**Kick-off memo: CNC drill and tap centre with pallet changer**

Our customers drill and tap small iron and aluminium castings on single-table machines. The spindle stands idle whenever the operator loads. We will build an enclosed drilling and tapping centre with a pallet changer, so that one side is loaded while the other is cut.

**Work**
- Castings up to 400 x 200 mm in plan, and 250 mm high with their fixture; 150 kg of fixture and work on each pallet.
- Drilling thrust to 2 kN, tapping torque to 20 N m, spindle speed to at least 9,000 rpm.
- Rapid moves of at least 40 m/min.
- Pallets exchanged within 4 s, and repeating within 0.02 mm.
- At least 20 tools in the customers' BT30 holders, each up to 60 mm across, 180 mm long and 4 kg. Tools exchanged at the spindle in about 1 s. Many drills take coolant through the holder.

**Site**
- Floor space 3.4 x 2.3 m with the doors shut, coolant equipment included; height under 2.7 m.
- Dry mass under 4,500 kg, for the customers' lift trucks.
- Pallet face 800 to 1,100 mm above the floor.
- 220 V three-phase, at most 20 kVA; compressed air at 6 bar.
- Two shifts a day in wet coolant and chips, which must not settle inside.

**Safety**
- Electrical equipment to IEC 60204-1.
- The operator must be shielded from the cut while loading. Nothing may change place while he can reach in, and loss of air or power must not release the work or drop the spindle.

**Business**
- 120 machines a year, at a factory cost below 55,000 euros.
- We are machine-tool builders, with castings, machining and sheet metal as our trade. All large castings share one portal mill, so its hours are scarce. Dedicated tooling must pay back within two years.

## Design

**What must stand still**

The operator's pallet has to stay still while the other is cut, and that settles the layout. If the table makes the feeds, the loading side moves under his hands. A table that swings 856 mm across, plus 400 mm of travel for the casting, would also sweep over 1.25 m. So the work stands still and a travelling column makes all three feeds. I estimate that X then moves about 770 kg, a constant load whatever is on the pallets.

For the exchange I weigh a sliding shuttle against a table that turns half round. The shuttle needs a clamp at each station and a transfer drive between them. The turning table needs one of each, so the cost target picks it.

**Travels that do two jobs**

X travels 520 mm, which leaves 60 mm beyond each end of a 400 mm casting. In Y the spindle reaches from 113 to 433 mm from the table's axis. The pallet's front corners are cut off so that it swings within 428 mm; the saddle begins at 438. Where the pallet is still 400 mm wide, 253 mm of its depth can be reached, against the 200 asked.

The rear end of Y has a second use. The lifted partition between the pallets tops out at 1,303 mm and the raised spindle nose is at 1,460, so a tool longer than 157 mm would be struck as the table turns. With the column fully back, a 60 mm tool clears the partition's edge by 10 mm.

Z travels 300 mm. With a 180 mm tool the tip stands 320 mm above the pallet at the top, and 20 mm at the bottom.

**Three axes from one set of parts**

Each axis has two size 30 rails, four blocks and a 32 x 16 ball screw. A 10 mm lead would need 4,000 rpm for 40 m/min, the servo's top speed. With 16 mm, 3,000 rpm gives 48 m/min.

X and Y have 7.16 N m servos: 2π x 0.9 x 7.16 / 0.016 = 2.5 kN. Z has 14.3 N m and so 5 kN, against 2 kN of drilling thrust. Its spring brake holds 16 N m; a head of about 170 kg asks 170 x 9.81 x 0.016 / 2π = 4.2 N m.

The thrust acts 355 mm in front of the Z screw. Spread over blocks 300 mm apart on two rails, that is 2,000 x 355 / 300 / 2 = 1.2 kN a block, against a rating of 38.7 kN.

Bearing bores in base, saddle and column would take boring time on the one portal mill. I put the bearings in small cast brackets instead, the same on all axes. Those three castings then need no bearing bores.

**Iron where it carries, sheet where it keeps coolant in**

Base, saddle, column and head are sand cast in GJL-300. A solid block of the base's outline would weigh 1.45 x 1.02 x 0.325 m x 7,200 = 3.5 t, most of the mass limit. The base is therefore a cored box whose walls and ribs are about 20 mm thick.

The X rail beds cross the whole coolant tray and would dam the chips. A cored trough passes under them and falls 3° to a chute over the tank. Banks falling 4° lead into it, and a spray bar drives the chips along. With the table's lift and drive on top, this stack of tank, chute and base puts the pallet face at 960 mm.

The guards are mostly 2 mm DC01, laser cut, folded and powder coated. Press tools would not pay at 120 sets a year.

**Lifting, turning and clamping the table**

For 0.02 mm I don't trust a bearing or a stop. Two toothed rings with 24 milled teeth locate the table; they are nitrided, and their faces and bores are ground. Their teeth engage by 5 mm and the table lifts 8, so they part by 3.

One air piston lifts and clamps. Its ring area is π/4 x (220² - 140²) = 22,600 mm², which gives 13.6 kN at 6 bar. The table and 300 kg of load weigh about 6.6 kN. Drilling at the far corner of X and Y travel tips the table with 2 kN x 0.505 m = 1.01 kN m, and 150 kg on that side alone adds 0.35. Clamp force times the teeth's inner radius is 13.6 x 0.154 = 2.1 kN m, so it stays seated. A pilot check valve keeps the clamp if the air fails.

Only two positions are needed, so a servo table would be money wasted. A 100 mm air cylinder drives a rack and a 32-tooth pinion: 4,712 N x 0.048 m = 226 N m. Two shock absorbers end the swing.

A 3 mm stainless partition turns with the table inside a fixed bulkhead, whose gaps have rubber flaps. A 250 mm load on the lifted pallet passes 37 mm under the skirt. The front doors unlock only while the table is down.

**Spindle and tools**

The bought motor gives 26 N m and 10,000 rpm, and drives the spindle directly. Two 7010 bearings in front are held axially and two 7008 behind may float. Oil cools the cartridge and the motor.

Disc springs pull the holder in with 3.2 kN. They are compressed 13 mm as fitted and 18.5 when released, so release takes about 3.2 x 18.5 / 13 = 4.6 kN; the air cylinder has 8. A 4 mm bore through the drawbar carries the coolant.

A magazine on the column would add 96 kg of tools and a 57 kg cam unit to the moving mass. Its arm, sweeping 267 mm, would also meet the bulkhead if it turned with the spindle forward. So the changer has its own cast stand, and the column runs to the far rear corner. That costs up to about 0.7 s of travel each way.

The 24 pots hold tools 75.7 mm apart. At 2,880 a year I expect them to repay a mould, though that is not costed yet, so they are glass-filled nylon with the ball stud moulded in. The arm's cam gearbox is bought: designing one for 120 machines would not pay.

**Supplies**

Spindle and feed drives share one supply module. The machine draws 42 A: √3 x 220 x 42 = 16 kVA. Servos, screws, rails, pumps, valves, control and way covers are also bought.

**Order of assembly**

The base is levelled on six pads, then X, Y and Z are built up in turn. The spindle is built on the bench and pushed up into the head; its motor and release cylinder follow, with a shim ground to set the release gap. Indexer, table and changer come next, then guards and loading station, cabinet, tank and filter. Last come earth, insulation and interlock tests and a test piece.

**Check against the brief**

- Casting size and height: met, 400 x 253 mm reachable and 287 mm free under the skirt. The head's heel hangs 50 mm below the nose behind the spindle, and the nozzles beside it up to 84 mm as drawn, so short tools lose depth in a tall part. A fixture over 190 mm high must also stay off the pallet's corner beside the changer, where a 180 mm tool swings past.
- 150 kg a pallet: met for lift and clamp; the shock absorbers are to be tested.
- Thrust, torque and speed: met by the drives' ratings, 5 kN, 26 N m and 10,000 rpm; the spindle's heat at full speed is to be tested.
- Rapids: met, 48 m/min.
- Pallet exchange: to be tested; 2 s of turning and two lifts of 0.27 s make about 2.5 s. Repeatability: to be tested.
- Tools: met for number and size, with 24 pots and room for 200 mm. Grip on 4 kg is to be tested.
- Tool exchange: to be tested; the cam unit is rated at 0.84 s.
- Coolant through the holder: provided; flow to be tested.
- Space: met by machine, tank and filter, 2,990 x 2,020 x 2,450 mm, but the spindle's oil chiller stands apart and is not included. One must be chosen that fits on the far side between magazine bay and cabinet end, in the 238 mm by which the bay stands out past side box and tank and the 2,300 - 2,020 = 280 mm left beyond it. At an end it would bar the operator, or the tank as it rolls out.
- Dry mass: met, about 3,700 kg. Pallet height: met, 960 mm.
- Electricity: met, 16 kVA, which leaves 4 kVA for the chiller. Air: met, the cylinders are sized at 6 bar.
- Chip clearing and two-shift life: to be tested.
- IEC 60204-1, the operator's shielding, interlocks, and holding without air or power: designed in, to be tested.
- Factory cost and payback of tooling: not costed, nor are the portal mill's hours added up. All three must be worked out before release.

Some weak spots remain, and three of them must change. The magazine bay is open to the work room, so mist reaches the stored tools. It needs a wall that turns in above the arm's swing and below the stored tools, with a shutter where the pot tilts down; what the shutter adds to the tool exchange has to be worked out. The tall stand may sway with a full magazine; how far has to be calculated before release, and its post stiffened if the arm would then miss the holder in the spindle. Every machine needs its magazine gears set by hand, in the play of the motor's screws, and the points of four blind holes break through the large gear. The two pallet air tubes flex to a 24 mm radius where 30 is usual, and the near cabinet door's loom to 24 where 28 is usual; both need a life test. For the air, a tube rated for 24 mm must be chosen. The loom carries the fan's 220 V and the door's earth, so it must get a longer loop that bends no tighter than 28 mm. The spindle shaft takes more set-ups than I would like.

The model below still has the short loom and the open bay, and shows no chiller. Loom, air tubes and bay must be put right before it is released; the chiller can be chosen afterwards, but before a customer gets his floor plan.

design.py (build123d, millimetres) builds the pieces and their assembly, and ends with product, the parts list, where each made piece names the folder of its shop programs. Its other words: bodies: what moves as one, the first standing still; joins: how the copies of a body hold; joints: a tree, each at 0 in the pose drawn; stops: copies that meet at the end of a range; couples: gears, screws, belts and cables; followers: pushed along until they touch; springs: their two ends; cables: drawn only; order: each copy with the way it comes from, and how far; show: about six seconds of the product at work; pushed: stays until it is moved on; limbs: a latch, tab or flap that bends as part of its piece; yearly: how many are made in a year; spec: the ratings, loads, sizes and flows of such a product; drives: what moves each axis; tools: tool points with their payload; unit: two parts of one bought reducer or screw; harnesses: wires and cables with their ends, holds and runs, cut to length; fills: oil, gas, sand, potting or vacuum in a vessel, not drawn; tolerances: datums, sizes and fits that matter, by piece. Part 1 of 13:

FILE: design.py
"""CNC drill and tap centre: travelling column, turning two-pallet table, 24-pot tool changer.

x runs from the loading station to the cabinet, -y is the operator's side. Machine X is y, machine Y is x.
Sizes come first, then features, the pieces, the fitting (places, screws and order), the wiring, the assembly and the product.
"""
import math
from collections import defaultdict
from contextlib import contextmanager

from build123d import *


X, Y, Z = Vector(1, 0, 0), Vector(0, 1, 0), Vector(0, 0, 1)
CUT = Mode.SUBTRACT
SIDES = (-1, 1)

X_RANGE, Y_RANGE, Z_RANGE = (-260, 260), (-60, 260), (-300, 0)
RAPID = 800  # mm a second
OVERTRAVEL = {"x": 3, "y": 3, "z": 9}  # from each end of travel to its buffer

# ---- Castings and fits
DRAFT, STOCK, SPOT = 1, 4, 9  # degrees; left on a face for machining; what a spot face clears above a screw's seat
SEAT, PRESS, SLIP = 0.01, 0.02, 0.03  # interference of a bearing's ring and of a dowel; play of a pilot
HEAVY_SEAT, CAP_GAP, CAST_R = 0.025, 0.2, 3  # interference of the table's bearings; gap under a cap that clamps a bearing; least inside radius of a casting

# ---- Base
BASE_X, BASE_HALF, BASE_Z = (-250, 1200), 510, (190, 515)
BASE_WALL, BASE_RIB = 22, 18
BASE_RIBS_X, BASE_RIB_Y = (220, 580, 930), 170
TRAY_X, TRAY_HALF, TRAY_FLOOR, RIM_Z, RIM = (-285, 1481), 601, 537, 582, 40
CORE_HOLES_X, CORE_HOLE_Z, CORE_HOLE_D = (40, 398, 756), 408, 125
FEET_X, FOOT_W, FOOT_OUT, FOOT_Z, GUSSET_TOP, GUSSET = (-62, 497, 1056), 148, 610, (147, 205), 290, 18
JACK_Y, JACK_D, JACK_LENGTH = 565, 24, 140
JACKS = [(x, s * JACK_Y) for x in FEET_X for s in SIDES]
HOSE_WAY_Y, HOSE_WAY_D = 310, 100
PAD_D, PAD_H, PAD_DIMPLE = 150, 100, 6
DRAIN_X, DRAIN_HALF = (1250, 1420), 190
CHUTE_X, CHUTE_HALF, CHUTE_DEPTH = (1215, 1830), 215, 150
BRACKET_X, BRACKET_Y, BRACKET_T, BRACKET_FOOT = BASE_X[1] + 5, 440, 25, (120, 190)
RAIL_BED, BED_HALF = 56, 584
BANK_Y, BANK_FALL, LAND_Y, X_COVER_SCREW_Y = 230, 4, 587, 572  # the tray's floor falls from both sides, in degrees
TROUGH_X, TROUGH_HALF, TROUGH_FALL, TROUGH_TOP, SPOUT_Z = 350, 130, 3, 607, 470  # the chip trough begins here, and falls to the chute, in degrees
JETS_Y, JETS_AIM = (40, 120, 240, 360), 760  # the jets meet at this x, in the trough
SPRAY_X, SPRAY_HALF, SPRAY_H, SPRAY_FEET_Y, SPRAY_INLET = 310, 480, 35, 200, (-49, -460)

# ---- Size 30 profile rails and blocks
RAIL_W, RAIL_H, RAIL_WAIST, RAIL_PITCH, RAIL_SINK = 28, 26, 20.5, 80, 12
BLOCK_H, BLOCK_W, BLOCK_L, BLOCK_HOLES = 45, 60, 97.4, 40
LONG_RAIL, SHORT_RAIL = 1160, 760
SOLE, SHOULDER = 22, 5  # the flange of each slide that lies on its blocks; the edge that one rail of a pair lies against

# ---- Feed drives: z along the screw from its shoulder, y toward the slide
SCREW_D, LEAD, JOURNAL, DRIVE_END = 32, 16, 25, 20
LONG_SCREW, SHORT_SCREW = 690, 490
NUT_D, NUT_L, NUT_FLANGE, NUT_PCD = 50, 65, 12, 65
DRIVE_PAD, DRIVE_HALF, DRIVE_FOOT, DRIVE_BOLTS = 70, 88, 20, 76
MOTOR_FACE, BRACKET_LIP, CAP_TOP, TAIL = -175, 3, 14, (-5, 25)
MOTOR_PLATE, MOTOR_WAY, MOTOR_RECESS, BRACKET_SEATS = 20, 90, 8, ((-160, -108), (-50, BRACKET_LIP))
SERVO_SQUARE, SERVO_SPIGOT, SERVO_PCD, SERVO_FLANGE = 130, 110, 145, 12  # servo 130
SERVO_L, BUFFERS = {"Servo": 156, "Brake servo": 236}, {"End buffer": 30, "Long end buffer": 38}
AXIS_BUFFERS = {"x": ("End buffer", "Long end buffer"), "y": ("End buffer", "Long end buffer"), "z": ("Long end buffer", "Long end buffer")}  # at the motor, at the tail
NUTS_AT = {axis: CAP_TOP + BUFFERS[AXIS_BUFFERS[axis][0]] + OVERTRAVEL[axis] + NUT_FLANGE + travel for axis, travel in (("x", -X_RANGE[0]), ("y", Y_RANGE[1]), ("z", Z_RANGE[1]))}

# ---- Saddle and column
X_SCREW_X, X_SHOULDER, X_SEAT, X_RAIL_HALF, X_BLOCK_Y = 875, -425, 680, 220, 255
SADDLE_X, SADDLE_HALF, SADDLE_Z, SADDLE_APRON_X, Y_COVER_SEAT = (500, 1400), 220, X_SEAT + BLOCK_H, (590, 607), 62
SADDLE_DRAINS, SADDLE_TRAY_X = ((750, -110), (1000, -110), (1209, 0), (1335, 0), (555, 0)), (760, 990, 1290)
Y_SHOULDER, Y_SEAT, Y_RAIL_Y, Y_RAIL_MID, Y_BLOCKS_X = 1130, 880, 195, 1020, (760, 1060)
COLUMN_FACE, COLUMN_HALF, COLUMN_WALL, COLUMN_CHIN = 590, 160, 18, 975
COLUMN_FOOT_X, COLUMN_FOOT_HALF, COLUMN_Z = (700, 1110), 230, Y_SEAT + BLOCK_H
Z_SHOULDER, Z_RAIL_Y, Z_RAIL_MID, Z_BLOCKS_Z = 1906, 110, 1560, (1560, 1860)
COLUMN_TOP = Z_SHOULDER - MOTOR_FACE
COLUMN_HEEL, COLUMN_KNEE, COLUMN_CROWN, COLUMN_RIBS_Z, COLUMN_BRIDGE_Z = 1020, 1100, 880, (1330, 1700), (954, 970)
COLUMN_RECESS = 14  # under its heel, for the Y motor's bracket
COLUMN_HOLES, COLUMN_HOLE_D, COLUMN_WELL, COLUMN_HATCH_X, OIL_HOLE_X = ((850, 1150), (820, 1515), (790, 1880)), 130, (730, 840), (728, 812), 850
SHIELD_X, SHIELD_Z = (507, 618), (1052, 1760)
LEAF_T, LEAF_STEP, LEAF_FLANGE, LEAF_SCREW, WIPER, Z_COVER_RESERVE = 1.5, 3, 23, 16, 4, 25
WAY_COVERS = {"X": (3, 295, 275, 195), "Y": (4, 125, 212, 50), "Z": (3, 185, 129, 66)}  # leaves, length, smallest half width and height
BELLOWS_X, BELLOWS_Z, BELLOWS_FOLD, BELLOWS_FOLDS, BELLOWS_FRAME = (COLUMN_FOOT_X[1], 1464), (886, 968), 20, 16, 3
APRON_X, APRON_H = 516, 330
CHAINS = {"Wide": (35, 75, 50, 95, 150, 56, 50), "Narrow": (35, 57, 45, 73, 150, 52, 40)}  # high and wide inside, the same outside, radius, pitch, end
CHAIN_RUN, MOVING_RUN, CHAIN_SHEET = 3, {"Wide": 3, "Narrow": 2}, 3  # links in the fixed and in the moving straight run
CHAIN_BRACKETS = {"Chain bracket": (148, 112), "Short chain bracket": (104, 80)}  # reach and width
CHAIN_TAIL, CHAIN_COMB = 33, 2.5  # a strain relief plate runs on behind a chain's fixed end, and lifts the lines over the screws' heads
X_CHAIN_AT, Y_CHAIN_AT, Z_CHAIN_AT, RISER_AT = (1422, -145, 1000), (935, -269, 832), (796, -204, 2080), (860, 1640)
POST_TUBE, POST_Z, POST_FOOT, POST_HEAD_T, POST_LAP = (30, 60, 3), (760, 1090), (68, 120, 15), 4, 80  # carries the X chain's moving end
CABLE_TRAY_X, CABLE_TRAY_Y, CABLE_TRAY_ARM = (700, 1020), (-225, -62), (-150, -545, 675)  # its upright arm: from y, to y, top
POST_AT, POST_TAB = (1352, -SADDLE_HALF - POST_FOOT[2] - POST_TUBE[1] / 2), (-291, 1215, 1270)  # the tab: y, from z, to z

# ---- Head and spindle: z up from the nose
SPINDLE_X, NOSE_Z, TOOL_L = 235, 1460, 140
HEAD_FRONT, HEAD_HALF, HEAD_Z, HEAD_PLATE_HALF, HEAD_PLATE_TOP = -85, 80, (45, 300), 150, 450
HEAD_HEEL = [(85, HEAD_Z[0] - 6), (95, 0), (185, -50), (250, -50), (250, HEAD_Z[0] - 6)]
HEAD_BACK = COLUMN_FACE - BLOCK_H - SPINDLE_X
HEAD_ROOM, STOOL_SEAT_END = 88, 100  # the front of its cored room; the stool's seat is faced on past that room's rounded corners
GAUGE_D, TAPER_L, TAPER = 31.75, 48.4, 7 / 24  # BT30
TAPER_END = GAUGE_D - TAPER * TAPER_L
HOLDER_FLANGE, HOLDER_GROOVE, KEY_W, STUD_COLLAR_Z = 46, 13.6, 15.9, 53  # BT30
CARTRIDGE_D, CARTRIDGE_FLANGE, CARTRIDGE_PCD = 110, 146, 128
CARTRIDGE_Z, JACKET_Z, JACKET_SEALS_Z, JACKET_PORTS_Z = (23, 260), (80, 220), (70, 230), (95, 200)
PURGE_GAPS = (0.3, 0.15)  # round the nose, and toward the bearings
NOSE_D, NOSE_CAP_D, PURGE_Z, PURGE_ANGLE, KEY_SEAT = 60, 112, 14, 240, (16.6, 6)
FRONT_SEAT, REAR_BORE_Z, REAR_SEAT, SHAFT_TOP = 26, 140, 200, 365
SPINDLE_FIT, SPINDLE_PLAY = 0.004, {"7010": 0.005, "7008": 0.01}  # interference of its bearings on the shaft; their play in the cartridge
JOURNAL_BAND, CARTRIDGE_BAND = 0.008, 0.01  # each bearing is picked to suit its seats by the deviations marked on it
DRAWBAR_D, DRAWBAR_TOP, DRAW_STROKE, UNCLAMP_GAP, KNOCK_OUT = 12, 336, 5.5, 2.5, 0.5
GRIP_D, GRIP_BALL, GRIP_R, GRIP_Z, GRIP_PLAY = 19, 6, 6.5, 63.15, 0.05
SPRING_Z, SPRING_BORE, SPRING_PAIRS, SPRING_SEAT, SPRING_NUT, COOLANT_BORE = (104, 304), 25.6, 60, 4, (40, 56), 4
CHAMBER_D, CHAMBER_Z, GRIP_HEAD_Z, STUD_SEAL_Z, COLLAR_W = 24, (50, 60.5), (STUD_COLLAR_Z + DRAW_STROKE - KNOCK_OUT, SPRING_Z[0] - SPRING_SEAT - 1.5), 69, 8
STOOL_TOP, STOOL_FLANGE, MOTOR_SQUARE, MOTOR_PCD, MOTOR_L = 460, 18, 174, 185, 320
CHAMBER_LIP, MOTOR_JACKET, MOTOR_PORTS_Z = 62, (140, 150), (40, 280)  # the balls are free after 4.1 of the drawbar's stroke
UNCLAMP_SHIM, UNCLAMP_PILOT, UNCLAMP_FLANGE, UNCLAMP_PCD = 4, (80, 5), (160, 14), 140  # pilot and flange: across, deep
UNCLAMP_Z, UNCLAMP_L = STOOL_TOP + MOTOR_L + UNCLAMP_SHIM, 100
PUSH_D, PUSH_TOP, PUSH_THREAD, PUSH_LANDS, PUSH_FLATS = 14, UNCLAMP_Z + 12, 28, ((210, 235), (403, 428)), 12
PUSH_L, ROTOR_D, ROTOR_THREAD, ROTOR_PILOT = PUSH_TOP - DRAWBAR_TOP, 10, (8, 11), (7, 17)  # the last two: across, deep
JOINT_SEAL_Z, JOINT_INLET, JOINT_DRAIN, JOINT_PILOT, JOINT_STUD = 30, (36, 0, 54), (36, 0, 10), (18, 5), 16
FLOATING_SEAL, SEAL_FLOAT, SHUTTLE_L, SHUTTLE_AIR = (12, 17), (-3, DRAW_STROKE + 1), 52, (22, 0, 22)  # seal: across, long; it follows the drawbar up and down
FACE_SEAL = (7.8, 1.15)  # seat of the O-ring between drawbar and push tube: across, deep
HEAD_COVER_X, HEAD_COVER_HALF, HEAD_COVER_Z, HEAD_COVER_SEAM = (-92, 145), 95, (220, 780), -70
DUCT_X, DUCT_Z, DUCT_DEPTH = (163, 261), (230, 650), 58
DUCT_FACE, DUCT_WINDOW = -HEAD_HALF - DUCT_DEPTH - 1, ((177, 251), (385, 555))
NOZZLE_X, NOZZLE_Z, NOZZLE_T, NOZZLE_PORT_Z, QUARTER_G, EIGHTH_G = (15, 85), (-43, 72), 26, -5, 13.16, 9.73  # G1/4, G1/8
BLAST_X, BLAST_Z = 70, 40

# ---- Pallet changer: z up from its seat on the base
TABLE_X, TABLE_SEAT, TABLE_LIFT = 62, 560, 8
INDEX_D, INDEX_H, INDEX_FOOT, INDEX_PCD = 340, 240, 25, 385
QUILL_D, QUILL_Z, LIFT_BORE, LIFT_Z = 140, (100, 250), 220, (165, 220)
LIFT_SEALS, LIFT_PORTS_Z, LIFT_PORT_Y, CORD = ((QUILL_D, 140), (LIFT_BORE, 194), (QUILL_D, 226)), (170, 216), 176, 5
COVER_Z, RING_BORE, RING_PLAY, RING_WEB, GEAR_ROOM = (232, 248), 268, 0.1, 308, 128
AIR_BORE, RISERS_X, RISER_D, HUB_FOOT, GEAR_COVER = 22, (7, -7), 8, 10, (136, 6, 50)  # cover: across, thick, top of its standpipe
STANDPIPE_MOUTH = (17, 4)  # bore, depth of its countersink
BUFFER_R, BUFFER_Z, STOP_LUG, EAR_Y, EAR_END = 260, 216, (56, 30, 190), (48, 82), 284  # lug: wide, thick, its lower end
ABSORBER_D, ABSORBER_L, ABSORBER_STROKE, ABSORBER_COLLAR = 25, 110, 25, 10
SENSOR_LUG_X, SENSOR_Y, SENSOR_ARM_T, DOG = (188, 228), 36, 15, (94, 32, 20)
INDEX_MODULE, INDEX_TEETH, RACK_D, RACK_PITCH_LINE, RACK_Z, RACK_Y = 3, 32, 60, 20, 62, (-56, 200)
INDEX_R = INDEX_MODULE * INDEX_TEETH / 2
RACK_X, RACK_BOSS_Y, CYLINDER_PLATE = -INDEX_R - RACK_PITCH_LINE, (-215, 240), 16
PINION_Z, RACK_GAPS, RACK_TRAVEL = (RACK_Z - 27, RACK_Z + 19), range(-4, 21), math.pi * INDEX_R
RING_TEETH, RING_PITCH_Z, RING_PCD, GUIDE_PIN_R = 24, 22.5, 288, 90
CARRIER_Z, CARRIER_HUB = (285, 325), 268
SHAFT_END, LOCKING_D, LOCKING_Z, SHROUD, SHROUD_Z = 50, 80, (288, 312), (INDEX_D + 2, INDEX_D + 32), 244
PALLET_X, PALLET_HALF, PALLET_TOP, PALLET_CORNER = (25, 400), 300, 400, (305, 146)
CARRIER_END = PALLET_X[1] - 20
CARRIER_POCKET, CARRIER_RIB = (150, 120), 50
GRID, GRID_FRONT = 94, 380
PALLET_PIN, PALLET_PINS_AT = (12, 45, 22), ((238, -260), (238, 260))  # across, long, pressed in; the round one and the diamond
WING_R, WING_Z = 425, 367
HUB_TOP, HUB_PORTS = PALLET_TOP + 68, [(a * 28, b * 16) for a in SIDES for b in SIDES]
PARTITION_HALF, PARTITION_TOP, PARTITION_T, PARTITION_WINDOW_Z = 393, 735, 3, 587
PARTITION_SHOE, EDGING_W, EDGING_PITCH = (90, 80, 18), 16, 60  # shoe: wide, high, its foot
FIXTURE_X, FIXTURE_PLATE, COLLET_BLOCK, COLLET_Y, POST_Y = GRID_FRONT - 1.5 * GRID, (132, 316, 20), (90, 96, 105), 52, 136

# ---- Tool changer
ARM_R, ARM_DROP, ARM_Z, ARM_HUB = 230, 130, (-HOLDER_GROOVE - 9, -HOLDER_GROOVE + 5), -4  # dropped, a pull stud passes 8 under the head's heel
CLAW = ((HOLDER_FLANGE + 0.4, 3.5), (39, 1.4))  # foot and crest of its ridge, which leaves play for the knock-out: diameter, half height
KEY_TIP, CLAW_KEY, CLAW_KEY_SCREW, POT_KEY = 17.5, (37, 6), 30.5, (22, 7.5)  # keys in a BT30 holder's drive slots: tip, (heel, height) and screw, from its axis
FINGER, FINGER_Y, FINGER_TRAVEL, FINGER_STOP_X, FINGER_SPRING = (45, 10, 8), 14, 4.5, 180, (7, 1, 30, 40)  # spring: outside, wire, fitted and free length
FINGER_R = 3.3  # its inside corners
FINGER_HEEL = ARM_R - math.sqrt(((HOLDER_FLANGE + FINGER[1]) / 2) ** 2 - FINGER_Y ** 2) + FINGER[1] / 2 - FINGER[0]
LOCK_PIN_AT, LOCK_STEM, LOCK_HEAD, LOCK_TRAVEL, LOCK_SPRING = (42, FINGER_Y - FINGER[1]), 6, 14, 9, (8.2, 0.8, 30, 48)
CAM_FACE, ARM_FLANGE, SLOT_PLAY, SLOT_R, E_CLIP = 30, 72, 0.1, 3.4, (5, 11, 0.7)  # clip DIN 6799: groove, outside, thickness
CHANGE_X, ARM_Y = SPINDLE_X + Y_RANGE[1], X_RANGE[1] + ARM_R
POTS, POT_R, POT_L, POT_LEVER, POT_TAIL = 24, 290, 110, 50, 20
STAND_Y, STAND_PLATE_Y, STAND_LEGS_X, STAND_FOOT = (510, 595), 560, (435, 1300), 26
STAND_SOLE, STAND_TOE, STAND_POST_Y, STAND_WALL, STAND_BOLTS = 97, 410, 456, 14, (78, (432, 572))  # half a foot's width; the fronts of feet and post; screws: from a leg's middle, their y
MAGAZINE_Z = NOSE_Z + POT_L + POT_R
POT_PIVOT = ARM_Y + ARM_R - STAND_Y[1]
DISC_WEB, DISC_HUB, GUIDE_WEB = (65, 80), (30, 90), (190, 198)
MAGAZINE_MODULE, WHEEL_TEETH, PINION_TEETH, GEAR_W, WHEEL_BORE, MAGAZINE_BACKLASH = 2.5, 100, 20, 20, 150, 0.04
MAGAZINE_CENTRES, PINION_GAP = MAGAZINE_MODULE * (WHEEL_TEETH + PINION_TEETH) / 2, 2  # the pinion runs so far clear of the disc's web
STUD_BALL, STUD_SHANK, TRACK_PLAY, TILT_SQUARE, FORK_HALF = 25, 28, 0.5, 45, 14
POT_WALL, POT_MOUTH, DETENT_Z, DETENT_X, FORK_W, FORK_L, PINION_HUB = 4, 48, 46.2, (6, 25), 40, 30, 12
COUNTER_R, COUNTER_BOSS, STAND_BACK, AXLE_BORE = 262, 43, STAND_Y[1] - 6, 20  # the stand's back clears the far panel's nut bars and screws
FORK_SEAT_Z, CAM_BORE = DISC_WEB[1] - 3, ARM_DROP + 140

# ---- Lubrication and sensors
DISTRIBUTOR, DISTRIBUTOR_SCREWS, OUTLETS_X, OUTLET_TOP = (104, 16, 18), (-44, 44), (-30, -15, 0, 15, 30), 30
SENSOR_OUT, CHECK_VALVE_L, CHECK_PORTS_Z, PRESSURE_SWITCH_L = 20.5, 46, (14, 30), 60

# ---- Guards
T = 2  # sheet, and its inside bend radius
EDGE_BREAK = 0.3  # on cut edges that a hand meets
HALF, LENGTH, EAVES, FLANGE = 600, 1480, 2020, 40
DOORWAY_X, DOORWAY_Z, DOORWAY_R = (114, 733), (958, 1798), 45
SIDE_DOOR_X, SIDE_DOOR_Z, SIDE_DOOR_TRAVEL, DOOR_T = (100, 760), (905, 1850), 555, 20  # x when shut
SIDE_WINDOW_AT, SIDE_HANDLE_AT = (427, 1379), (134, 1350)
TRACK_H, DOOR_PLAY, HEAD_PLAY, ROLLER_D, ROLLER_W, ROLLER_PROUD, ROLLER_IN, STOP_L = 20, 1, 2, 26, 7, 3, 60, 20
ROLLER_BAR, ROLLER_BAR_T = (-6, 14), 6  # below and above the axles
TRACK_HALF, TRACK_DRAINS, ROLLER_THROW = DOOR_T / 2 + DOOR_PLAY, range(-500, 501, 200), 2
HANDLE_SPAN, HANDLE_OUT, HANDLE_D = 160, 45, 22
LATCH_X, LATCHES_Z = 1455, (915, 1799)
BOX_HALF, BOX_OUT, BOX_Z = 331, 212, (572, 820)
BOX_LAP, BOX_FALL, NUT_BAR, KEEPER = 10, 1.5, (16, 5), (12, 18)
SHORT_BAR_SCREWS, BAY_BAR_Z, WALL_SCREWS_Z, EAVES_SCREWS_X = (-330, 0, 330), 1590, (640, 1300, 1960), (50, 600, 1030, 1455)
SERVO_HATCH, SERVO_HATCH_AT = (180, 160), (255, 870)  # in line with the service hatch
HOOD_X, HOOD_NEAR, HOOD_TOP = (36, 1475), -530, 2430
BAY_X, BAY_Y, BAY_Z, HATCH = (110, 940), 1050, (1100, 2230), (400, 450)
WALL_X, WALL_HALF, WALL_Z, PASS_HALF, PASS_TOP = TABLE_X - 4, 540, (700, 1770), 455, 1330
WALL_WINDOW_AT, SKIRT_Z, SKIRT_FOLD, SKIRT_STRIP, SKIRT_PITCH = (28, 1528), (1255, 1352), PASS_TOP - 3, 414, 177
SEAL_Z, FLAP_Z = (902, 1326), (971, SKIRT_Z[0] - 1)
STATION_FRONT, STATION_BROW, STATION_KNEE, STATION_TOP, SILL_Z, SILL_BACK = -535, -400, 1141, 1877, 858, -385
LEAN = (STATION_BROW - STATION_FRONT) / (STATION_TOP - STATION_KNEE)
PAN_KNEE, PAN_FOOT, CONSOLE_FRONT, CONSOLE_EDGE = 720, -300, -630, 810
PAN_FRAME, SEAM_FLANGE, SEAM_SCREWS_X, PAN_SCREWS_Z, STATION_BAR_Z = 25, 30, (-365, -115), (630, 825), 1270
SEAM_Y = HALF - T - PAN_FRAME / 2
FRONT_OPENING_HALF, FRONT_OPENING_TOP = 300, 1800
FRONT_DOOR_X, FRONT_DOOR_W, FRONT_DOOR_KNEE, FRONT_DOOR_TRAVEL, FRONT_DOOR_RIB = -445, 310, 1235, 240, 45
FRONT_DOOR_Z = (SILL_Z + T + ROLLER_PROUD, STATION_TOP - 2 * T - HEAD_PLAY)
FRONT_DOOR_HEAD = FRONT_DOOR_X + LEAN * (FRONT_OPENING_TOP - FRONT_DOOR_KNEE)
FRONT_WINDOW_Z, FRONT_HANDLE_Z, FRONT_HANDLE_IN, HANDLE_BRACKET = 1515, 1128, 30, (36, 196, 45)
PANE_T, PANE_LAP, PANE_PLAY, BEZEL = 6, 16, 1, 34
SWITCH_PAD, INTERLOCK_AT, INTERLOCK, FRONT_LOCK_AT = 6, (50, 1720), (40, 190, 40), (-205, 230)
SWITCH_PAD_W, TONGUE_SCREWS, HEAD_BAR, LOCK_RIB = 80, 26, (20, 15), (17, 10)  # the doors' stiffeners: deep, thick
TONGUE_AT = (50, 16 - INTERLOCK[1] / 2, 12)  # its foot beside and along the switch, from the switch's middle; its blade from its screws
FRONT_TONGUE_Z = STATION_TOP - T - SWITCH_PAD - INTERLOCK[2] / 2 - TONGUE_AT[2]
REAR_WAYS, REAR_WAY_D = ((-470, 1027), (-120, 650), (480, 1080)), 106  # to the X chain, under the saddle, to the tool changer
WINDOWS = {"Side door": (285, 570, 25), "Bulkhead": (462, 140, 28), "Partition": (440, 128, 28), "Front door": (170, 440, 28)}  # wide, high, corner
BEAM_X, BEAM_Z, BEAM, BEAM_HALF, LAMP_TURN = -63, 1780, 60, 550, 22
ON_BEAM_Y, CAMERA_PLATE, CAMERA_SCREWS = {"camera": -12, "left lamp": 120, "right lamp": -138}, 8, 76
HANGER_SCREWS = (66, 29)  # apart, above the beam
LAMP, LAMP_Y, LAMP_LENS, LAMP_PLUG, LAMP_FOOT_X = (64, 58), (-30, 20), (42, 36), 48, 46
STUB, STUB_L, STUB_Y, STUB_Z, STUB_CAP = 45, 250, 285, 1558, 4
STRAP, STRAP_T, STRAP_AT, STRAP_SCREWS = (35, 124), 4, -74, 94
T_SLOTS = {"I5": (5, 1.8, 11.5, 6.35), "I6": (6.2, 3, 16.3, 9.75)}  # mouth, lip, width under the lips, depth
PROFILES = {"Camera beam": (BEAM, 2 * BEAM_HALF, "I6", (-15, 15), 24), "Sensor rail": (STUB, STUB_L, "I5", (-10, 10), 0)}  # size, length, slot, its places, hollow
TOWER_AT, DRAIN_AT, GUN_AT, PAN_WAY = (-134, -560), (-75, 755), (-622, -628, 790), (-476, -560)
CONSOLE_WAY, HEADER_WAY, FLUSH_L, BUTTON_PLATE, BUTTON_PLATE_Y = (-450, 775), (-480, 1850), 60, (240, 80), -430

# ---- Operator's panel: x across, y up from its lower edge, z toward the operator
PANEL_X, PANEL_Z, PANEL_W, PANEL_H = -162, 922, 306, 874
CNC_Y, CNC_SIZE, DESK_Y, DESK_SIZE, FACIA = 708, (260, 296), 316, (246, 468), 5
PANEL_HINGES_Y, OVERRIDE_TICKS, STOP_COLLAR, DEVICE_D = (92, 785), (8, 16), 2, 22  # 22 device
DESK_DEVICES = {"Emergency stop": [(-66, 125)], "Green button": [(17, 118), (-90, 497)], "Red button": [(70, 118), (-43, 497)],
                "Rotary switch": [(-63, 190), (-63, 256)], "Key switch": [(7, 265), (85, 265)], "Handwheel": [(46, 197)]}

# ---- Cabinet and service housing
CABINET_X, CABINET_HALF, CABINET_Z, CABINET_LIP = (1482, 1898), 550, (1160, 2020), 25
SERVICE_Z, SERVICE_PLATE, SERVICE_BACK, RECESSES_Y, RECESS_Z = 555, 3, 1720, ((-515, 60), (400, 530)), (575, 1125)
SERVICE_HATCH, SERVICE_HATCH_AT, HATCH_LAP = (260, 420), (260, 890), 25  # its screws and the opening behind it
LUBRICATOR_AT, AIR_UNIT_AT, ISLANDS_AT = (-140, 760), (-330, 870), ((-260, 1060), (465, 1020))
CHILLER_PORTS_Y, CHILLER_Z, CHILLER_BARBS = (445, 485), 900, (-34, 45)
PUMP_WAY, AIR_WAY, LUBRICATOR_WAY, WALL_SLOT = (437, 1108), (465, 850), (LUBRICATOR_AT[0], LUBRICATOR_AT[1] + 164), (70, 34)
DRY_WAY = (AIR_UNIT_AT[0] + 4, AIR_UNIT_AT[1] + 90)
VALVES, VALVE_PITCH, ISLAND_WINDOW = 6, 16, (76, 96)
COOLANT_VALVE_AT, COOLANT_VALVE_H, COIL_OUT = (1560, -340), 80, 75
CABLE_WAYS, CABLE_WAY_D = [(1670, y) for y in (-180, -10, 405)], 86  # under the terminal row, the drives and the starters
FLOOR_WAY, GLAND_AT = (1670, 300), (1670, -330)
DUCT, DUCT_AT, DUCT_PITCH, DUCT_SCREWS, DUCT_GAPS = (960, 60, 80), -100, 20, (-440, 0, 440), (-110, 130)  # wiring duct on the subpanel
SUBPANEL_SIZE, WING_SPAN, WING_DEPTH, DOOR_TAB = (990, 780), (-165, -75), 230, (28, 30, 1310)  # the door looms are tied to a wing and a tab: wide, high, z
HAT_RAIL, HAT_RAILS_AT, EARTH_BAR_AT = (340, 35, 7.5), ((-320, 50), (-320, -200), (320, -250)), (20, -210)  # DIN rail 35 x 7.5
TERMINALS, TERMINAL_W, TERMINAL_LEVELS, EARTH_WAYS, MULLION = 36, 6.2, (10, 21, 32), [16 * k - 56 for k in range(8)], 22
SEAL_FRAME, SEAL_FRAME_W, DOOR_SEAL = (CABINET_HALF - 2 - 2 * T, CABINET_Z[1] - CABINET_Z[0] - 3 - 2 * T), 20, (14, 3)
SEAL_FRAME_Z, MULLION_Z = CABINET_Z[1] - T - SEAL_FRAME[1] / 2, (CABINET_Z[0] + CABINET_LIP + 2, CABINET_Z[1] - CABINET_LIP - 2)
VENT_X, VENT_Z, VENT_SLOTS, VENT_PITCH = (1510, 1608), 1577, 38, 10
DUCT_WALL_X, SUBPANEL_T, TAPPED_WALL = 1620, 2.5, 4
CABINET_HINGES_Z, HINGE_D, HINGE_OFF = (1245, 1590, 1935), 12, 7
CABINET_FACE = CABINET_X[1] + T + DOOR_T
CABINET_SWING, CABINET_BOLTS = 217, [(x, s * 480) for x in (1660, 1850) for s in SIDES]
LOCK_Y, LOCKS_Z, EYES_AT = -40, (1221, 1959), (1680, 515)
LOUVRE_AT, LOUVRE, FAN_AT, FAN, ISOLATOR_AT = (-320, 1725), (180, 92), (-315, 1515), (134, 134), (-112, 1328)
OPERATOR_H, OPERATOR_HUB, BREAKER_SQUARE, HANDLE_SOCKET, LIFTING_STRAP = 25, (14, 20), 8, (-27, -15), (60, 6, 150)  # strap: wide, thick, its legs

# ---- Coolant tank, from its near front corner on the floor
TANK_AT, TANK_L, TANK_W, TANK_Z, TANK_T, TANK_RIM = (1546, -778), 800, 1560, (25, 270), 3, 28
TANK_STEP, CASTOR_H, CASTOR_IN, CASTOR_PAD, CASTOR_TRAIL = (130, 88), 73, (65, 50), 15, 20
PUMP_PLATE_W, PUMP_PLATE_T, LID_T = 480, 6, 3
BIG_PUMP_AT, SMALL_PUMPS_AT, PIPE_G = (279, 130), ((499, 120), (694, 130)), 26.44  # G3/4
BIG_OUTLET, SMALL_OUTLET, OUTLET_H = 108, 88, 45
PIPE_D, BARB_NECK, BARB_L = 34, 30, 36
PUMP_PIPES = {"Pressure pipe": (140, 180, ((19, 160, X), (13, 85, X))), "Flood pipe": (130, 26, ((13, 26, -Y),)),
              "Flush pipe": (36, 26, ((25, 26, -Y),))}  # high, reach, barbs: size, place along the reach, way
BASKET_AT, BASKET, BASKET_DEPTH, FILLER_AT = (430, 935), (470, 800), 45, (90, 130)
HOSE_STAND_AT, HOSE_POST, POST_WALL, HOSE_STAND_H = (530, 1495), (70, 50), 3, 660
GRAB_ROD, GRAB_SPAN, GRAB_H, GRAB_R = 10, 124, 55, 15
WEIR_Z, LEVEL_AT, LEVEL_BOLTS, TANK_DRAIN_AT, HALF_G = (130, 250), (620, 165), 127, (400, 50), 20.96  # G1/2

# ---- Bag filter
FILTER_AT, FILTER_D, FILTER_WALL, FILTER_Z = (1380, -770), 219, 4, (110, 1075)
FILTER_LID_D, FILTER_LID_T, FILTER_RIM, FILTER_NECK, SWING_R, SWING_Z, VENT_AT = 300, 12, 20, 65, 135, 1035, (-55, -45)
INLET_Z, OUTLET_Z, SOCKET_OUT, SOCKET_D, SOCKET_HOLE, PORT_G, PORT_DEPTH = 937, 745, 140, 60, 60.1, 47.8, 22  # G1 1/2
BAG_SEAT_Z, BAG_SEAT_T, BAG_D, BAG_L = 885, 6, 160, 700
LUG_W, LUG_H, LUG_SLOT, LUG_PIN, FILTER_BARB = 32, 26, 14.6, 12, 88
BAND_Z, BAND_T, BAND_OPEN, BAND_EARS, EAR_L, LEG = (510, 570), 3, 5.5, 205, 36, (75, 6)

# ---- Wiring
TIE_HOLE, TIE_SPAN, TIE_GAP = 6, 18, 1.5  # a cable tie 4.8 goes through two holes; what it holds stands so far off
ROUND_SOCKETS = {"M12": (12, 10), "M17": (17, 12), "M23": (23, 12), "M40": (40, 16)}  # circular connectors: across, high
FLAT_SOCKETS, FLAT_SOCKET_H = {"RJ45": (16, 14), "USB-A": (15, 7), "D-sub": (31, 12.5)}, 3

# ---- Metric screws: pitch and clearance hole
PITCH = {4: 0.7, 5: 0.8, 6: 1, 8: 1.25, 10: 1.5, 12: 1.75, 18: 1, 20: 1.5, 24: 3, 25: 1.5, EIGHTH_G: 0.907, QUARTER_G: 1.337, HALF_G: 1.814, PORT_G: 2.309}
CLEARANCE = {4: 4.5, 5: 5.5, 6: 6.6, 8: 9, 10: 11, 12: 13.5}
CAP_HEAD = {4: (7, 3), 5: (8.5, 4), 6: (10, 5), 8: (13, 6), 10: (16, 8), 12: (18, 10)}  # ISO 4762: head, key
BUTTON_HEAD = {4: (7.6, 2.2, 2.5), 5: (9.5, 2.75, 3), 6: (10.5, 3.3, 4)}  # ISO 7380: head, height, key
HEX_NUT = {6: (10, 5.2), 8: (13, 6.8), 10: (16, 8.4), 12: (18, 10.8), 24: (36, 21.5)}  # ISO 4032: flats, height
BEARINGS = {"7205": (25, 52, 15), "6205": (25, 52, 15), "7010": (50, 80, 16), "7008": (40, 68, 15), "7212": (60, 110, 22), "6210": (50, 90, 20)}
LOCK_NUTS = {25: (38, 12, 1.5), 40: (58, 14, 1.5), 50: (70, 14, 1.5), 60: (80, 16, 2)}  # outside, width, pitch
O_RINGS = ((4.5, 1.5), (10.5, 1.5), (105, 3), (132, CORD), (204, CORD), (212, CORD))  # bore, cord

IRON, SHEET, PLATE, C45, ALLOY, ALUMINIUM = "cast iron GJL-300", "steel DC01", "mild steel S235", "steel C45", "alloy steel 42CrMo4", "aluminium 6061-T6"
WHITE, GREY, LIGHT, BLACK, STEEL, GROUND = "#d9d8d2 paint", "#6c6e72 paint", "#a9adb5 paint", "#1a1a1d paint", "steel", "ground steel"


# ======== Features. An outline across "X" is (y, z), across "Y" (x, z), across "Z" (x, y). ========

ALONG, MIDDLE = {"X": X, "Y": Y, "Z": Z}, [(0, 0)]
HOLES, FACES = defaultdict(list), defaultdict(list)  # what is machined on each piece


def across(axis, at):
    return {"X": Plane.YZ.offset(at), "Y": Plane.XZ.offset(-at), "Z": Plane.XY.offset(at)}[axis]


def frame(origin=(0, 0, 0), z=Z, x=None):
    """A place whose z points the given way."""
    if x is None:
        x = Y if abs(z.X) > 0.1 else X
    return Location(Plane(origin, x_dir=x, z_dir=z))


def about(half, middle=0):
    return middle - half, middle + half


def corners(wide, high, middle=(0, 0)):
    return [(middle[0] + a * wide / 2, middle[1] + b * high / 2) for a, b in ((-1, -1), (1, -1), (1, 1), (-1, 1))]


def oblong(u, v):
    return [(u[0], v[0]), (u[1], v[0]), (u[1], v[1]), (u[0], v[1])]


def polar(radius, angle):
    return radius * math.cos(math.radians(angle)), radius * math.sin(math.radians(angle))


def circle(pcd, count, start=0):
    return [polar(pcd / 2, start + 360 * k / count) for k in range(count)]


def prism(axis, outline, span, r=0, mode=Mode.ADD):
    """An outline with corners of radius r, extruded over a span of the axis."""
    with BuildSketch(across(axis, min(span))) as sketch:
        Polygon(*outline, align=None)
        if r:
            fillet(sketch.vertices(), r)
    extrude(sketch.sketch, max(span) - min(span), dir=ALONG[axis], mode=mode)


def block(x, y, z, mode=Mode.ADD):
    with Locations((min(x), min(y), min(z))):
        Box(*(max(s) - min(s) for s in (x, y, z)), align=Align.MIN, mode=mode)


def rounds(axis, d, span, at=((0, 0),), mode=Mode.ADD):
    """Bosses or bores along an axis."""
    with BuildSketch(across(axis, min(span))) as sketch:
        with Locations(*at):
            Circle(d / 2)
    extrude(sketch.sketch, max(span) - min(span), dir=ALONG[axis], mode=mode)


def pads(axis, size, span, at=((0, 0),), r=0, mode=Mode.ADD):
    """Oblong pads or pockets along an axis."""
    with BuildSketch(across(axis, min(span))) as sketch:
        with Locations(*at):
            RectangleRounded(*size, r) if r else Rectangle(*size)
    extrude(sketch.sketch, max(span) - min(span), dir=ALONG[axis], mode=mode)


def hexagon(flats, span, mode=Mode.ADD):
    prism("Z", circle(flats / math.cos(math.pi / 6), 6), span, mode=mode)

def turned(*profile, edge=0, mode=Mode.ADD):
    """A closed profile of (diameter, z), revolved about z; `edge` chamfers its square outside corners."""
    points = [Vector(d / 2, z) for d, z in profile]
    hand = sum(a.cross(b).Z for a, b in zip(points, points[1:] + points[:1]))
    sides = [(b, b - a, c - b) for a, b, c in zip(points[-1:] + points, points, points[1:] + points[:1])]
    square = [at for at, u, v in sides if at.X and abs(u.dot(v)) < 1e-6 and u.cross(v).Z * hand > 0 and min(u.length, v.length) > 2.5 * edge]
    with BuildSketch(Plane.XZ) as sketch:
        Polygon(*points, align=None)
        if edge:
            chamfer([corner for corner in sketch.vertices() if Vector(corner) in square], edge)
    revolve(sketch.sketch, Axis.Z, mode=mode)


def steps(start, *ends):
    """The profile of a stepped shaft or bore from z = start: each step is (diameter, the z at which it ends)."""
    return [(d, z) for (d, end), begin in zip(ends, [start, *(z for _, z in ends)]) for z in (begin, end)]


def stepped(start, *ends, bore=0, edge=0, mode=Mode.ADD):
    """A stepped shaft with a plain bore, or with a list of steps for its bore."""
    inside = steps(start, *bore) if isinstance(bore, list) else steps(start, (bore, ends[-1][1]))
    turned(*steps(start, *ends), *inside[::-1], edge=edge, mode=mode)


def seal_groove(bore, z, cord):
    """The groove in a plug or piston for an O-ring that seals in the given bore, squeezed by a fifth."""
    stepped(z - cord / 2 - 0.5, (bore, z + cord / 2 + 0.5), bore=bore - 1.6 * cord, mode=CUT)


def drawn_out(sketch, axis, root, ends, edge, mode):
    for end in ends:
        way = ALONG[axis] * (end - root)
        bodies = [Solid.extrude_taper(face if face.normal_at().dot(way) > 0 else -face, way, DRAFT) for face in sketch.faces()]
        add([body.fillet(edge, body.edges().group_by(Axis((0, 0, 0), way))[-1]) if edge else body for body in bodies], mode=mode)


def drafted(axis, outline, root, *ends, r=0, edge=0, mode=Mode.ADD):
    """Cast or moulded: the outline at `root` narrows by the draft toward each end, whose edges have the radius `edge`."""
    with BuildSketch(across(axis, root)) as sketch:
        Polygon(*outline, align=None)
        if r:
            fillet(sketch.vertices(), r)
    drawn_out(sketch.sketch, axis, root, ends, edge, mode)


def bosses(axis, d, at, root, *ends, edge=0, mode=Mode.ADD):
    """Round bosses or holes with draft."""
    with BuildSketch(across(axis, root)) as sketch:
        with Locations(*at):
            Circle(d / 2)
    drawn_out(sketch.sketch, axis, root, ends, edge, mode)


def blend(body, axis, at, r):
    """Fillets the foot of each boss that stands on the face at `at`."""
    level_faces = body.faces().filter_by(across(axis, 0)).filter_by_position(Axis((0, 0, 0), ALONG[axis]), *about(0.01, at))
    fillet([edge for face in level_faces for wire in face.inner_wires() for edge in wire.edges()], r)


def sharp_edges(body, inside, where=lambda at: True):
    """A body's sharp inside corners or its sharp outside edges, or those of them whose middle lies `where`."""
    sides = defaultdict(list)
    for face in body.faces():
        for edge in face.edges():
            if where(edge @ 0.5):
                sides[edge].append((face.normal_at(edge @ 0.5), edge % 0.5))
    pairs = {edge: both for edge, both in sides.items() if len(both) == 2}
    return [edge for edge, ((left, way), (right, _)) in pairs.items() if left.cross(right).dot(-way if inside else way) > 0.5]


def blend_corners(body, r, where=lambda at: True):
    """Fillets a casting's inside corners."""
    fillet(sharp_edges(body, inside=True, where=where), r)


def edges_broken(sheet):
    """A sheet whose outline, openings and slots are chamfered on both faces."""
    thickness = 2 * sheet.volume / sheet.area
    with BuildPart() as p:
        add(sheet)
        openings = [(wire, -face.normal_at()) for face in p.faces().filter_by(GeomType.PLANE) for wire in face.inner_wires()]
        mouths = {edge for wire, _ in openings for edge in wire.edges()}
        chamfer([edge for edge in sharp_edges(p, inside=False) if edge.length > 2 * thickness and edge not in mouths], EDGE_BREAK)
        bevels = [Solid.extrude_taper(Face(wire.offset_2d(EDGE_BREAK, Kind.INTERSECTION)), way * EDGE_BREAK, 45) for wire, way in openings if len(wire.edges()) > 1]
        if bevels:  # round holes lie under screws and fittings
            add(bevels, mode=CUT)
    return p.part


def round_core(*ends):
    """A round core along z through steps (diameter, z), with a pointed print at each end."""
    (first, start), (last, end) = ends[0], ends[-1]
    with BuildPart() as core:
        turned((0, start - 35 - first / 4), (first, start - 35), *ends, (last, end + 35), (0, end + 35 + last / 4))
    return core.part


def faced(piece, up, at, u, v, stock=3 * STOCK):
    """Machines a casting down to `at` from the side `up`, between the spans u and v."""
    spans = [u, v]
    spans.insert("XYZ".index(up[1]), sorted((at, at + (stock if up[0] == "+" else -stock))))
    if (up, at, spans) not in FACES[piece]:
        FACES[piece].append((up, at, spans))
    block(*spans, CUT)


def drilled(piece, kind, d, points, way, depth):
    """Enters holes of a kind: clear, drill, ream, bore, counterbore or tap."""
    for at in points:
        if not any(known[:2] == (kind, d) and math.dist(known[2], at) < 0.01 for known in HOLES[piece]):
            HOLES[piece].append((kind, d, tuple(at), tuple(way), depth))


def bent_rod(d, points, r):
    with BuildLine() as path:
        FilletPolyline(*points, radius=r)
    with BuildSketch(Plane(points[0], z_dir=Vector(points[1]) - Vector(points[0]))) as section:
        Circle(d / 2)
    sweep(section.sketch, path.line)


def bent_section(points, t):
    """The section of a sheet whose middle runs through the points, bent to an inside radius of t."""
    points, sides = [Vector(*p) for p in points], []
    ways = [(b - a).normalized() for a, b in zip(points, points[1:])]
    edges = []
    for off in (t / 2, -t / 2):
        start = last = points[0] + Z.cross(ways[0]) * off
        for corner, a, b in zip(points[1:], ways, ways[1:]):
            hand = math.copysign(1, a.cross(b).Z)
            centre = corner - a * 1.5 * t * math.tan(math.radians(a.get_angle(b)) / 2) + Z.cross(a) * hand * 1.5 * t
            arc = [centre - Z.cross(way) * (hand * 1.5 * t - off) for way in (a, (a + b).normalized(), b)]
            edges += [Edge.make_line(last, arc[0]), Edge.make_three_point_arc(*arc)]
            last = arc[2]
        end = points[-1] + Z.cross(ways[-1]) * off
        edges.append(Edge.make_line(last, end))
        sides.append((start, end))
    return Face(Wire(edges + [Edge.make_line(a, b) for a, b in zip(*sides)]))


def folded(axis, points, span, t=T):
    """A sheet with all its bends along one axis."""
    extrude(across(axis, min(span)) * bent_section(points, t), max(span) - min(span), dir=ALONG[axis])


def flanged(axis, outline, face, toward, flanges, t=T, lip=0):
    """A sheet with its outer face at `face` and flanges {edge: height} folded `toward` +1 or -1 along the axis.
    The outline runs anticlockwise over the outside; `lip` folds each flange outward again."""
    plane, up = across(axis, face), ALONG[axis] * toward
    prism(axis, outline, (face, face + toward * t))
    zones, folds = [], []
    for edge, height in flanges.items():
        a, b = (plane.from_local_coords(outline[k % len(outline)]) for k in (edge, edge + 1))
        way, length = (b - a).normalized(), (b - a).length
        inward = plane.z_dir.cross(way)
        end = Plane(a, x_dir=inward, z_dir=inward.cross(up))
        path = [(3 * t, t / 2), (t / 2, t / 2)] + ([(t / 2, height - t / 2), (-lip, height - t / 2)] if lip else [(t / 2, height)])
        zones.append(Solid.extrude(end * Face(Wire.make_polygon(oblong((0, 2.5 * t), (0, t)))), way * length))
        folds.append(Solid.extrude(end * bent_section(path, t), way * (length - 5 * t)).translate(way * 2.5 * t))
    add(zones, mode=CUT)  # leaves a relief at each end of a bend
    add(folds)


def gear_teeth(module, teeth, span, backlash=0.1):
    """A 20 degree involute spur gear with a tooth on +x."""
    pitch = module * teeth / 2
    base, root, tip = pitch * math.cos(math.radians(20)), pitch - 1.25 * module, pitch + module
    start = max(base, root)

    def half_angle(r):
        roll = [math.tan(a) - a for a in (math.radians(20), math.acos(base / r))]
        return math.degrees((math.pi * module - backlash * 2) / 4 / pitch + roll[0] - roll[1])

    edges = []
    for k in range(teeth):
        mid, step = 360 * k / teeth, 360 / teeth
        for side in SIDES:
            edges.append(Edge.make_three_point_arc(*[polar(r, mid + side * half_angle(r)) for r in (start, pitch, tip)]))
            if start > root:
                edges.append(Edge.make_line(*[polar(r, mid + side * half_angle(start)) for r in (root, start)]))
        edges.append(Edge.make_three_point_arc(*[polar(tip, mid + s * half_angle(tip)) for s in (-1, 0, 1)]))
        edges.append(Edge.make_three_point_arc(*[polar(root, mid + a) for a in (half_angle(start), step / 2, step - half_angle(start))]))
    extrude(across("Z", span[0]) * Face(Wire(edges)), span[1] - span[0], dir=Z)


def window(name, place):
    """Cuts a window's opening through the sheet that lies at a place."""
    wide, high, r = WINDOWS[name]
    with BuildSketch(Plane(place)) as sketch:
        RectangleRounded(wide, high, r)
    extrude(sketch.sketch, 2 * T, both=True, mode=CUT)


def screw_holes(piece):
    """Cuts the holes that are entered for a piece: its own, and those of the screws, dowels and fittings that go into it."""
    for kind in ("bore", "clear", "drill", "ream", "counterbore", "tap"):
        drills = [Solid.make_cylinder(d / 2, depth, Plane(at, z_dir=way)) for what, d, at, way, depth in HOLES[piece] if what == kind]
        if drills:
            add(drills, mode=CUT)


# ======== The list of pieces: each function below enters its piece. ========

PIECES = {}


def made(name, material, finish, **more):
    PIECES[name] = {"folder": name.lower().replace(" ", "_"), "material": material, "finish": finish, **more}
    return lambda function: function


def bought(name, sold_as, material=None, finish=None, grams=None, **more):
    PIECES[name] = {"bought": sold_as, **({"material": material, "finish": finish, "grams": grams} if material else {}), **more}
    return lambda function: function


def thread(male, d, pitch, z0, z1, at=(0, 0)):
    return {"male": male, "d": d, "pitch": pitch, "from": [*at, z0], "to": [*at, z1]}


SOCKETS = defaultdict(dict)


def sockets(*pieces, **plugs):
    """Enters the sockets of bought units: name=(plug, place on the unit, way out)."""
    for piece in pieces:
        for name, (plug, at, out) in plugs.items():
            family = plug.split()[0]
            SOCKETS[piece][name] = plug, frame(at, out), ROUND_SOCKETS[family][1] if family in ROUND_SOCKETS else FLAT_SOCKET_H


def socket_bosses(piece):
    for plug, seat, high in SOCKETS[piece].values():
        family, *figures = plug.split()
        with BuildSketch(Plane(seat * Pos(0, 0, -1))) as sketch:
            if family in ROUND_SOCKETS:
                Circle(ROUND_SOCKETS[family][0] / 2)
            else:
                Rectangle(*FLAT_SOCKETS.get(family) or (round(float(figures[0]) * int(figures[1])) + 2, 8))
        extrude(sketch.sketch, high + 1)


# ======== Standard parts ========

def make_cap_screw(d, length):
    head, key = CAP_HEAD[d]
    with BuildPart() as p:
        turned((0, -length), (d - 1.2, -length), (d, 0.6 - length), (d, 0), (head, 0), (head, 0.9 * d), (head - 0.18 * d, d), (0, d))
        hexagon(key, (0.45 * d, d), CUT)
    return p.part


def make_button_screw(d, length):
    head, height, key = BUTTON_HEAD[d]
    with BuildPart() as p:
        with BuildSketch(Plane.XZ):
            with BuildLine():
                Polyline((0.2 * head, height), (0, height), (0, -length), (d / 2 - 0.6, -length), (d / 2, 0.6 - length), (d / 2, 0), (head / 2, 0), (head / 2, 0.15 * height))
                ThreePointArc((head / 2, 0.15 * height), (0.39 * head, 0.63 * height), (0.2 * head, height))
            make_face()
        revolve(axis=Axis.Z)
        hexagon(key, (0.4 * height, height), CUT)
    return p.part


@bought("Nut M6", "ISO4032 M6")
@bought("Nut M8", "ISO4032 M8")
@bought("Nut M10", "ISO4032 M10")
@bought("Nut M12", "ISO4032 M12")
@bought("Nut M24", "ISO4032 M24")
def make_nut(d):
    flats, height = HEX_NUT[d]
    with BuildPart() as p:
        hexagon(flats, (0, height))
        turned((d, 0), (flats, 0), (1.2 * flats, 0.08 * flats), (1.2 * flats, height - 0.08 * flats), (flats, height), (d, height), mode=Mode.INTERSECT)
    return p.part


@bought("Weld nut", "square weld nut DIN 928 M6", "steel", STEEL, 3, threads=[thread(False, 6, PITCH[6], 0, 5)])
def make_weld_nut():
    with BuildPart() as p:
        pads("Z", (10, 10), (0, 5), r=1)
        rounds("Z", 6, (0, 5), mode=CUT)
    return p.part


for size, (outside, width, pitch) in LOCK_NUTS.items():
    bought(f"Lock nut M{size}", f"precision lock nut M{size} x {pitch}, {outside} x {width}, radial screws", C45, "blackened steel",
           round(0.0058 * (outside ** 2 - size ** 2) * width), threads=[thread(False, size, pitch, 0, width)])


def make_lock_nut(d):
    outside, width, _ = LOCK_NUTS[d]
    with BuildPart() as p:
        stepped(0, (d + 9, 1), (outside, width), bore=d)
        pads("Z", (5, 5), (0, width), circle(outside, 4), mode=CUT)  # for the hook spanner
    return p.part


for number, (bore, outside, width) in BEARINGS.items():
    for ring in ("outer", "inner"):
        bought(f"Bearing {number} {ring} ring", f"{'angular contact' if number[0] == '7' else 'deep groove ball'} bearing {number}, {bore} x {outside} x {width}",
               "bearing steel 100Cr6", GROUND, round(0.0021 * (outside ** 2 - bore ** 2) * width))


def make_outer_ring(number):
    bore, outside, width = BEARINGS[number]
    mean, ball = (bore + outside) / 2, 0.29 * (outside - bore)
    with BuildPart() as p:
        stepped(0, (outside, width), bore=mean + 0.6 * ball)
        with Locations((0, 0, width / 2)):
            Torus(mean / 2, ball / 2 + 0.05, mode=CUT)
    return p.part


def make_inner_ring(number):
    bore, outside, width = BEARINGS[number]
    mean, ball = (bore + outside) / 2, 0.29 * (outside - bore)
    with BuildPart() as p:
        stepped(0, (mean - 0.6 * ball, width), bore=bore)
        with Locations((0, 0, width / 2)):
            Torus(mean / 2, ball / 2 - 0.05)  # the row of balls
    return p.part


@bought("Pin 8x40", "ISO2338 8x40")
@bought("Pin 12x32", "ISO2338 12x32")
@bought("Pin 12x45", "ISO2338 12x45")
def make_pin(d, length):
    with BuildPart() as p:
        stepped(0, (d, length), edge=0.4)
    return p.part


@bought("Diamond pin", "diamond locating pin 12 x 45, hardened and ground", "steel", GROUND, 34)
def make_diamond_pin():
    """Its head bears on two lands only, across the line to the round pin."""
    d, length, shank = PALLET_PIN
    with BuildPart() as p:
        stepped(0, (d, shank), (d - 4, shank + 2), (d, length), edge=0.4)
        for s in SIDES:
            prism("Z", [(-d / 2, s), (0, s * 5.5), (d / 2, s), (d / 2, s * d), (-d / 2, s * d)], (shank + 2, length), mode=CUT)
    return p.part


@bought("Set screw M6x6", "ISO4026 M6x6")
def make_set_screw(d, length):
    with BuildPart() as p:
        stepped(-length, (d, 0), edge=d / 10)
        hexagon(d / 2, (-0.4 * d, 0), CUT)
    return p.part


for size in O_RINGS:
    bought("O-ring {}x{}".format(*size), "ORING {}x{}".format(*size))


def make_o_ring(bore, cord=CORD):
    with BuildPart() as p:
        Torus((bore + cord) / 2, cord / 2)
    return p.part


EIGHTH_G_STUD = [thread(True, EIGHTH_G, PITCH[EIGHTH_G], -6, 0)]


@bought("Air fitting", "straight push-in fitting G1/8 for tube 8", "brass", "nickel", 12, threads=EIGHTH_G_STUD)
def make_air_fitting():
    with BuildPart() as p:
        stepped(-6, (EIGHTH_G, 0), (13, 18))
        hexagon(14, (0, 7))
        stepped(-6, (5, 4), (8, 18), mode=CUT)
    return p.part


@bought("Round fitting", "round swivelling push-in fitting G1/8 for tube 6, hexagon socket", "brass", "nickel", 9, threads=EIGHTH_G_STUD)
def make_round_fitting():
    with BuildPart() as p:
        stepped(-6, (EIGHTH_G, 0), (12.5, 18))
        hexagon(4, (-6, 4), CUT)
        rounds("Z", 6, (4, 18), mode=CUT)
    return p.part


@bought("Grease nipple", "grease nipple DIN 71412 A, G1/8", "steel", "zinc steel", 7, threads=EIGHTH_G_STUD)
def make_grease_nipple():
    with BuildPart() as p:
        stepped(-6, (EIGHTH_G, 0), (5, 7), (6.5, 11), edge=0.8)
        hexagon(11, (0, 4))
        rounds("Z", 2, (-6, 11), mode=CUT)
    return p.part


@bought("Elbow fitting", "swivelling push-in elbow G1/8 for tube 8", "brass", "nickel", 18, threads=EIGHTH_G_STUD)
@bought("Speed control", "one-way flow control elbow G1/8 for tube 8", "brass", "nickel", 24, threads=EIGHTH_G_STUD)
def make_elbow_fitting():
    with BuildPart() as p:
        stepped(-6, (EIGHTH_G, 0), (13.5, 24))
        hexagon(14, (0, 5))
        rounds("X", 13, (0, 22), [(0, 15)])
        rounds("Z", 5, (-6, 15), mode=CUT)
        rounds("X", 8, (-3, 22), [(0, 15)], CUT)
    return p.part
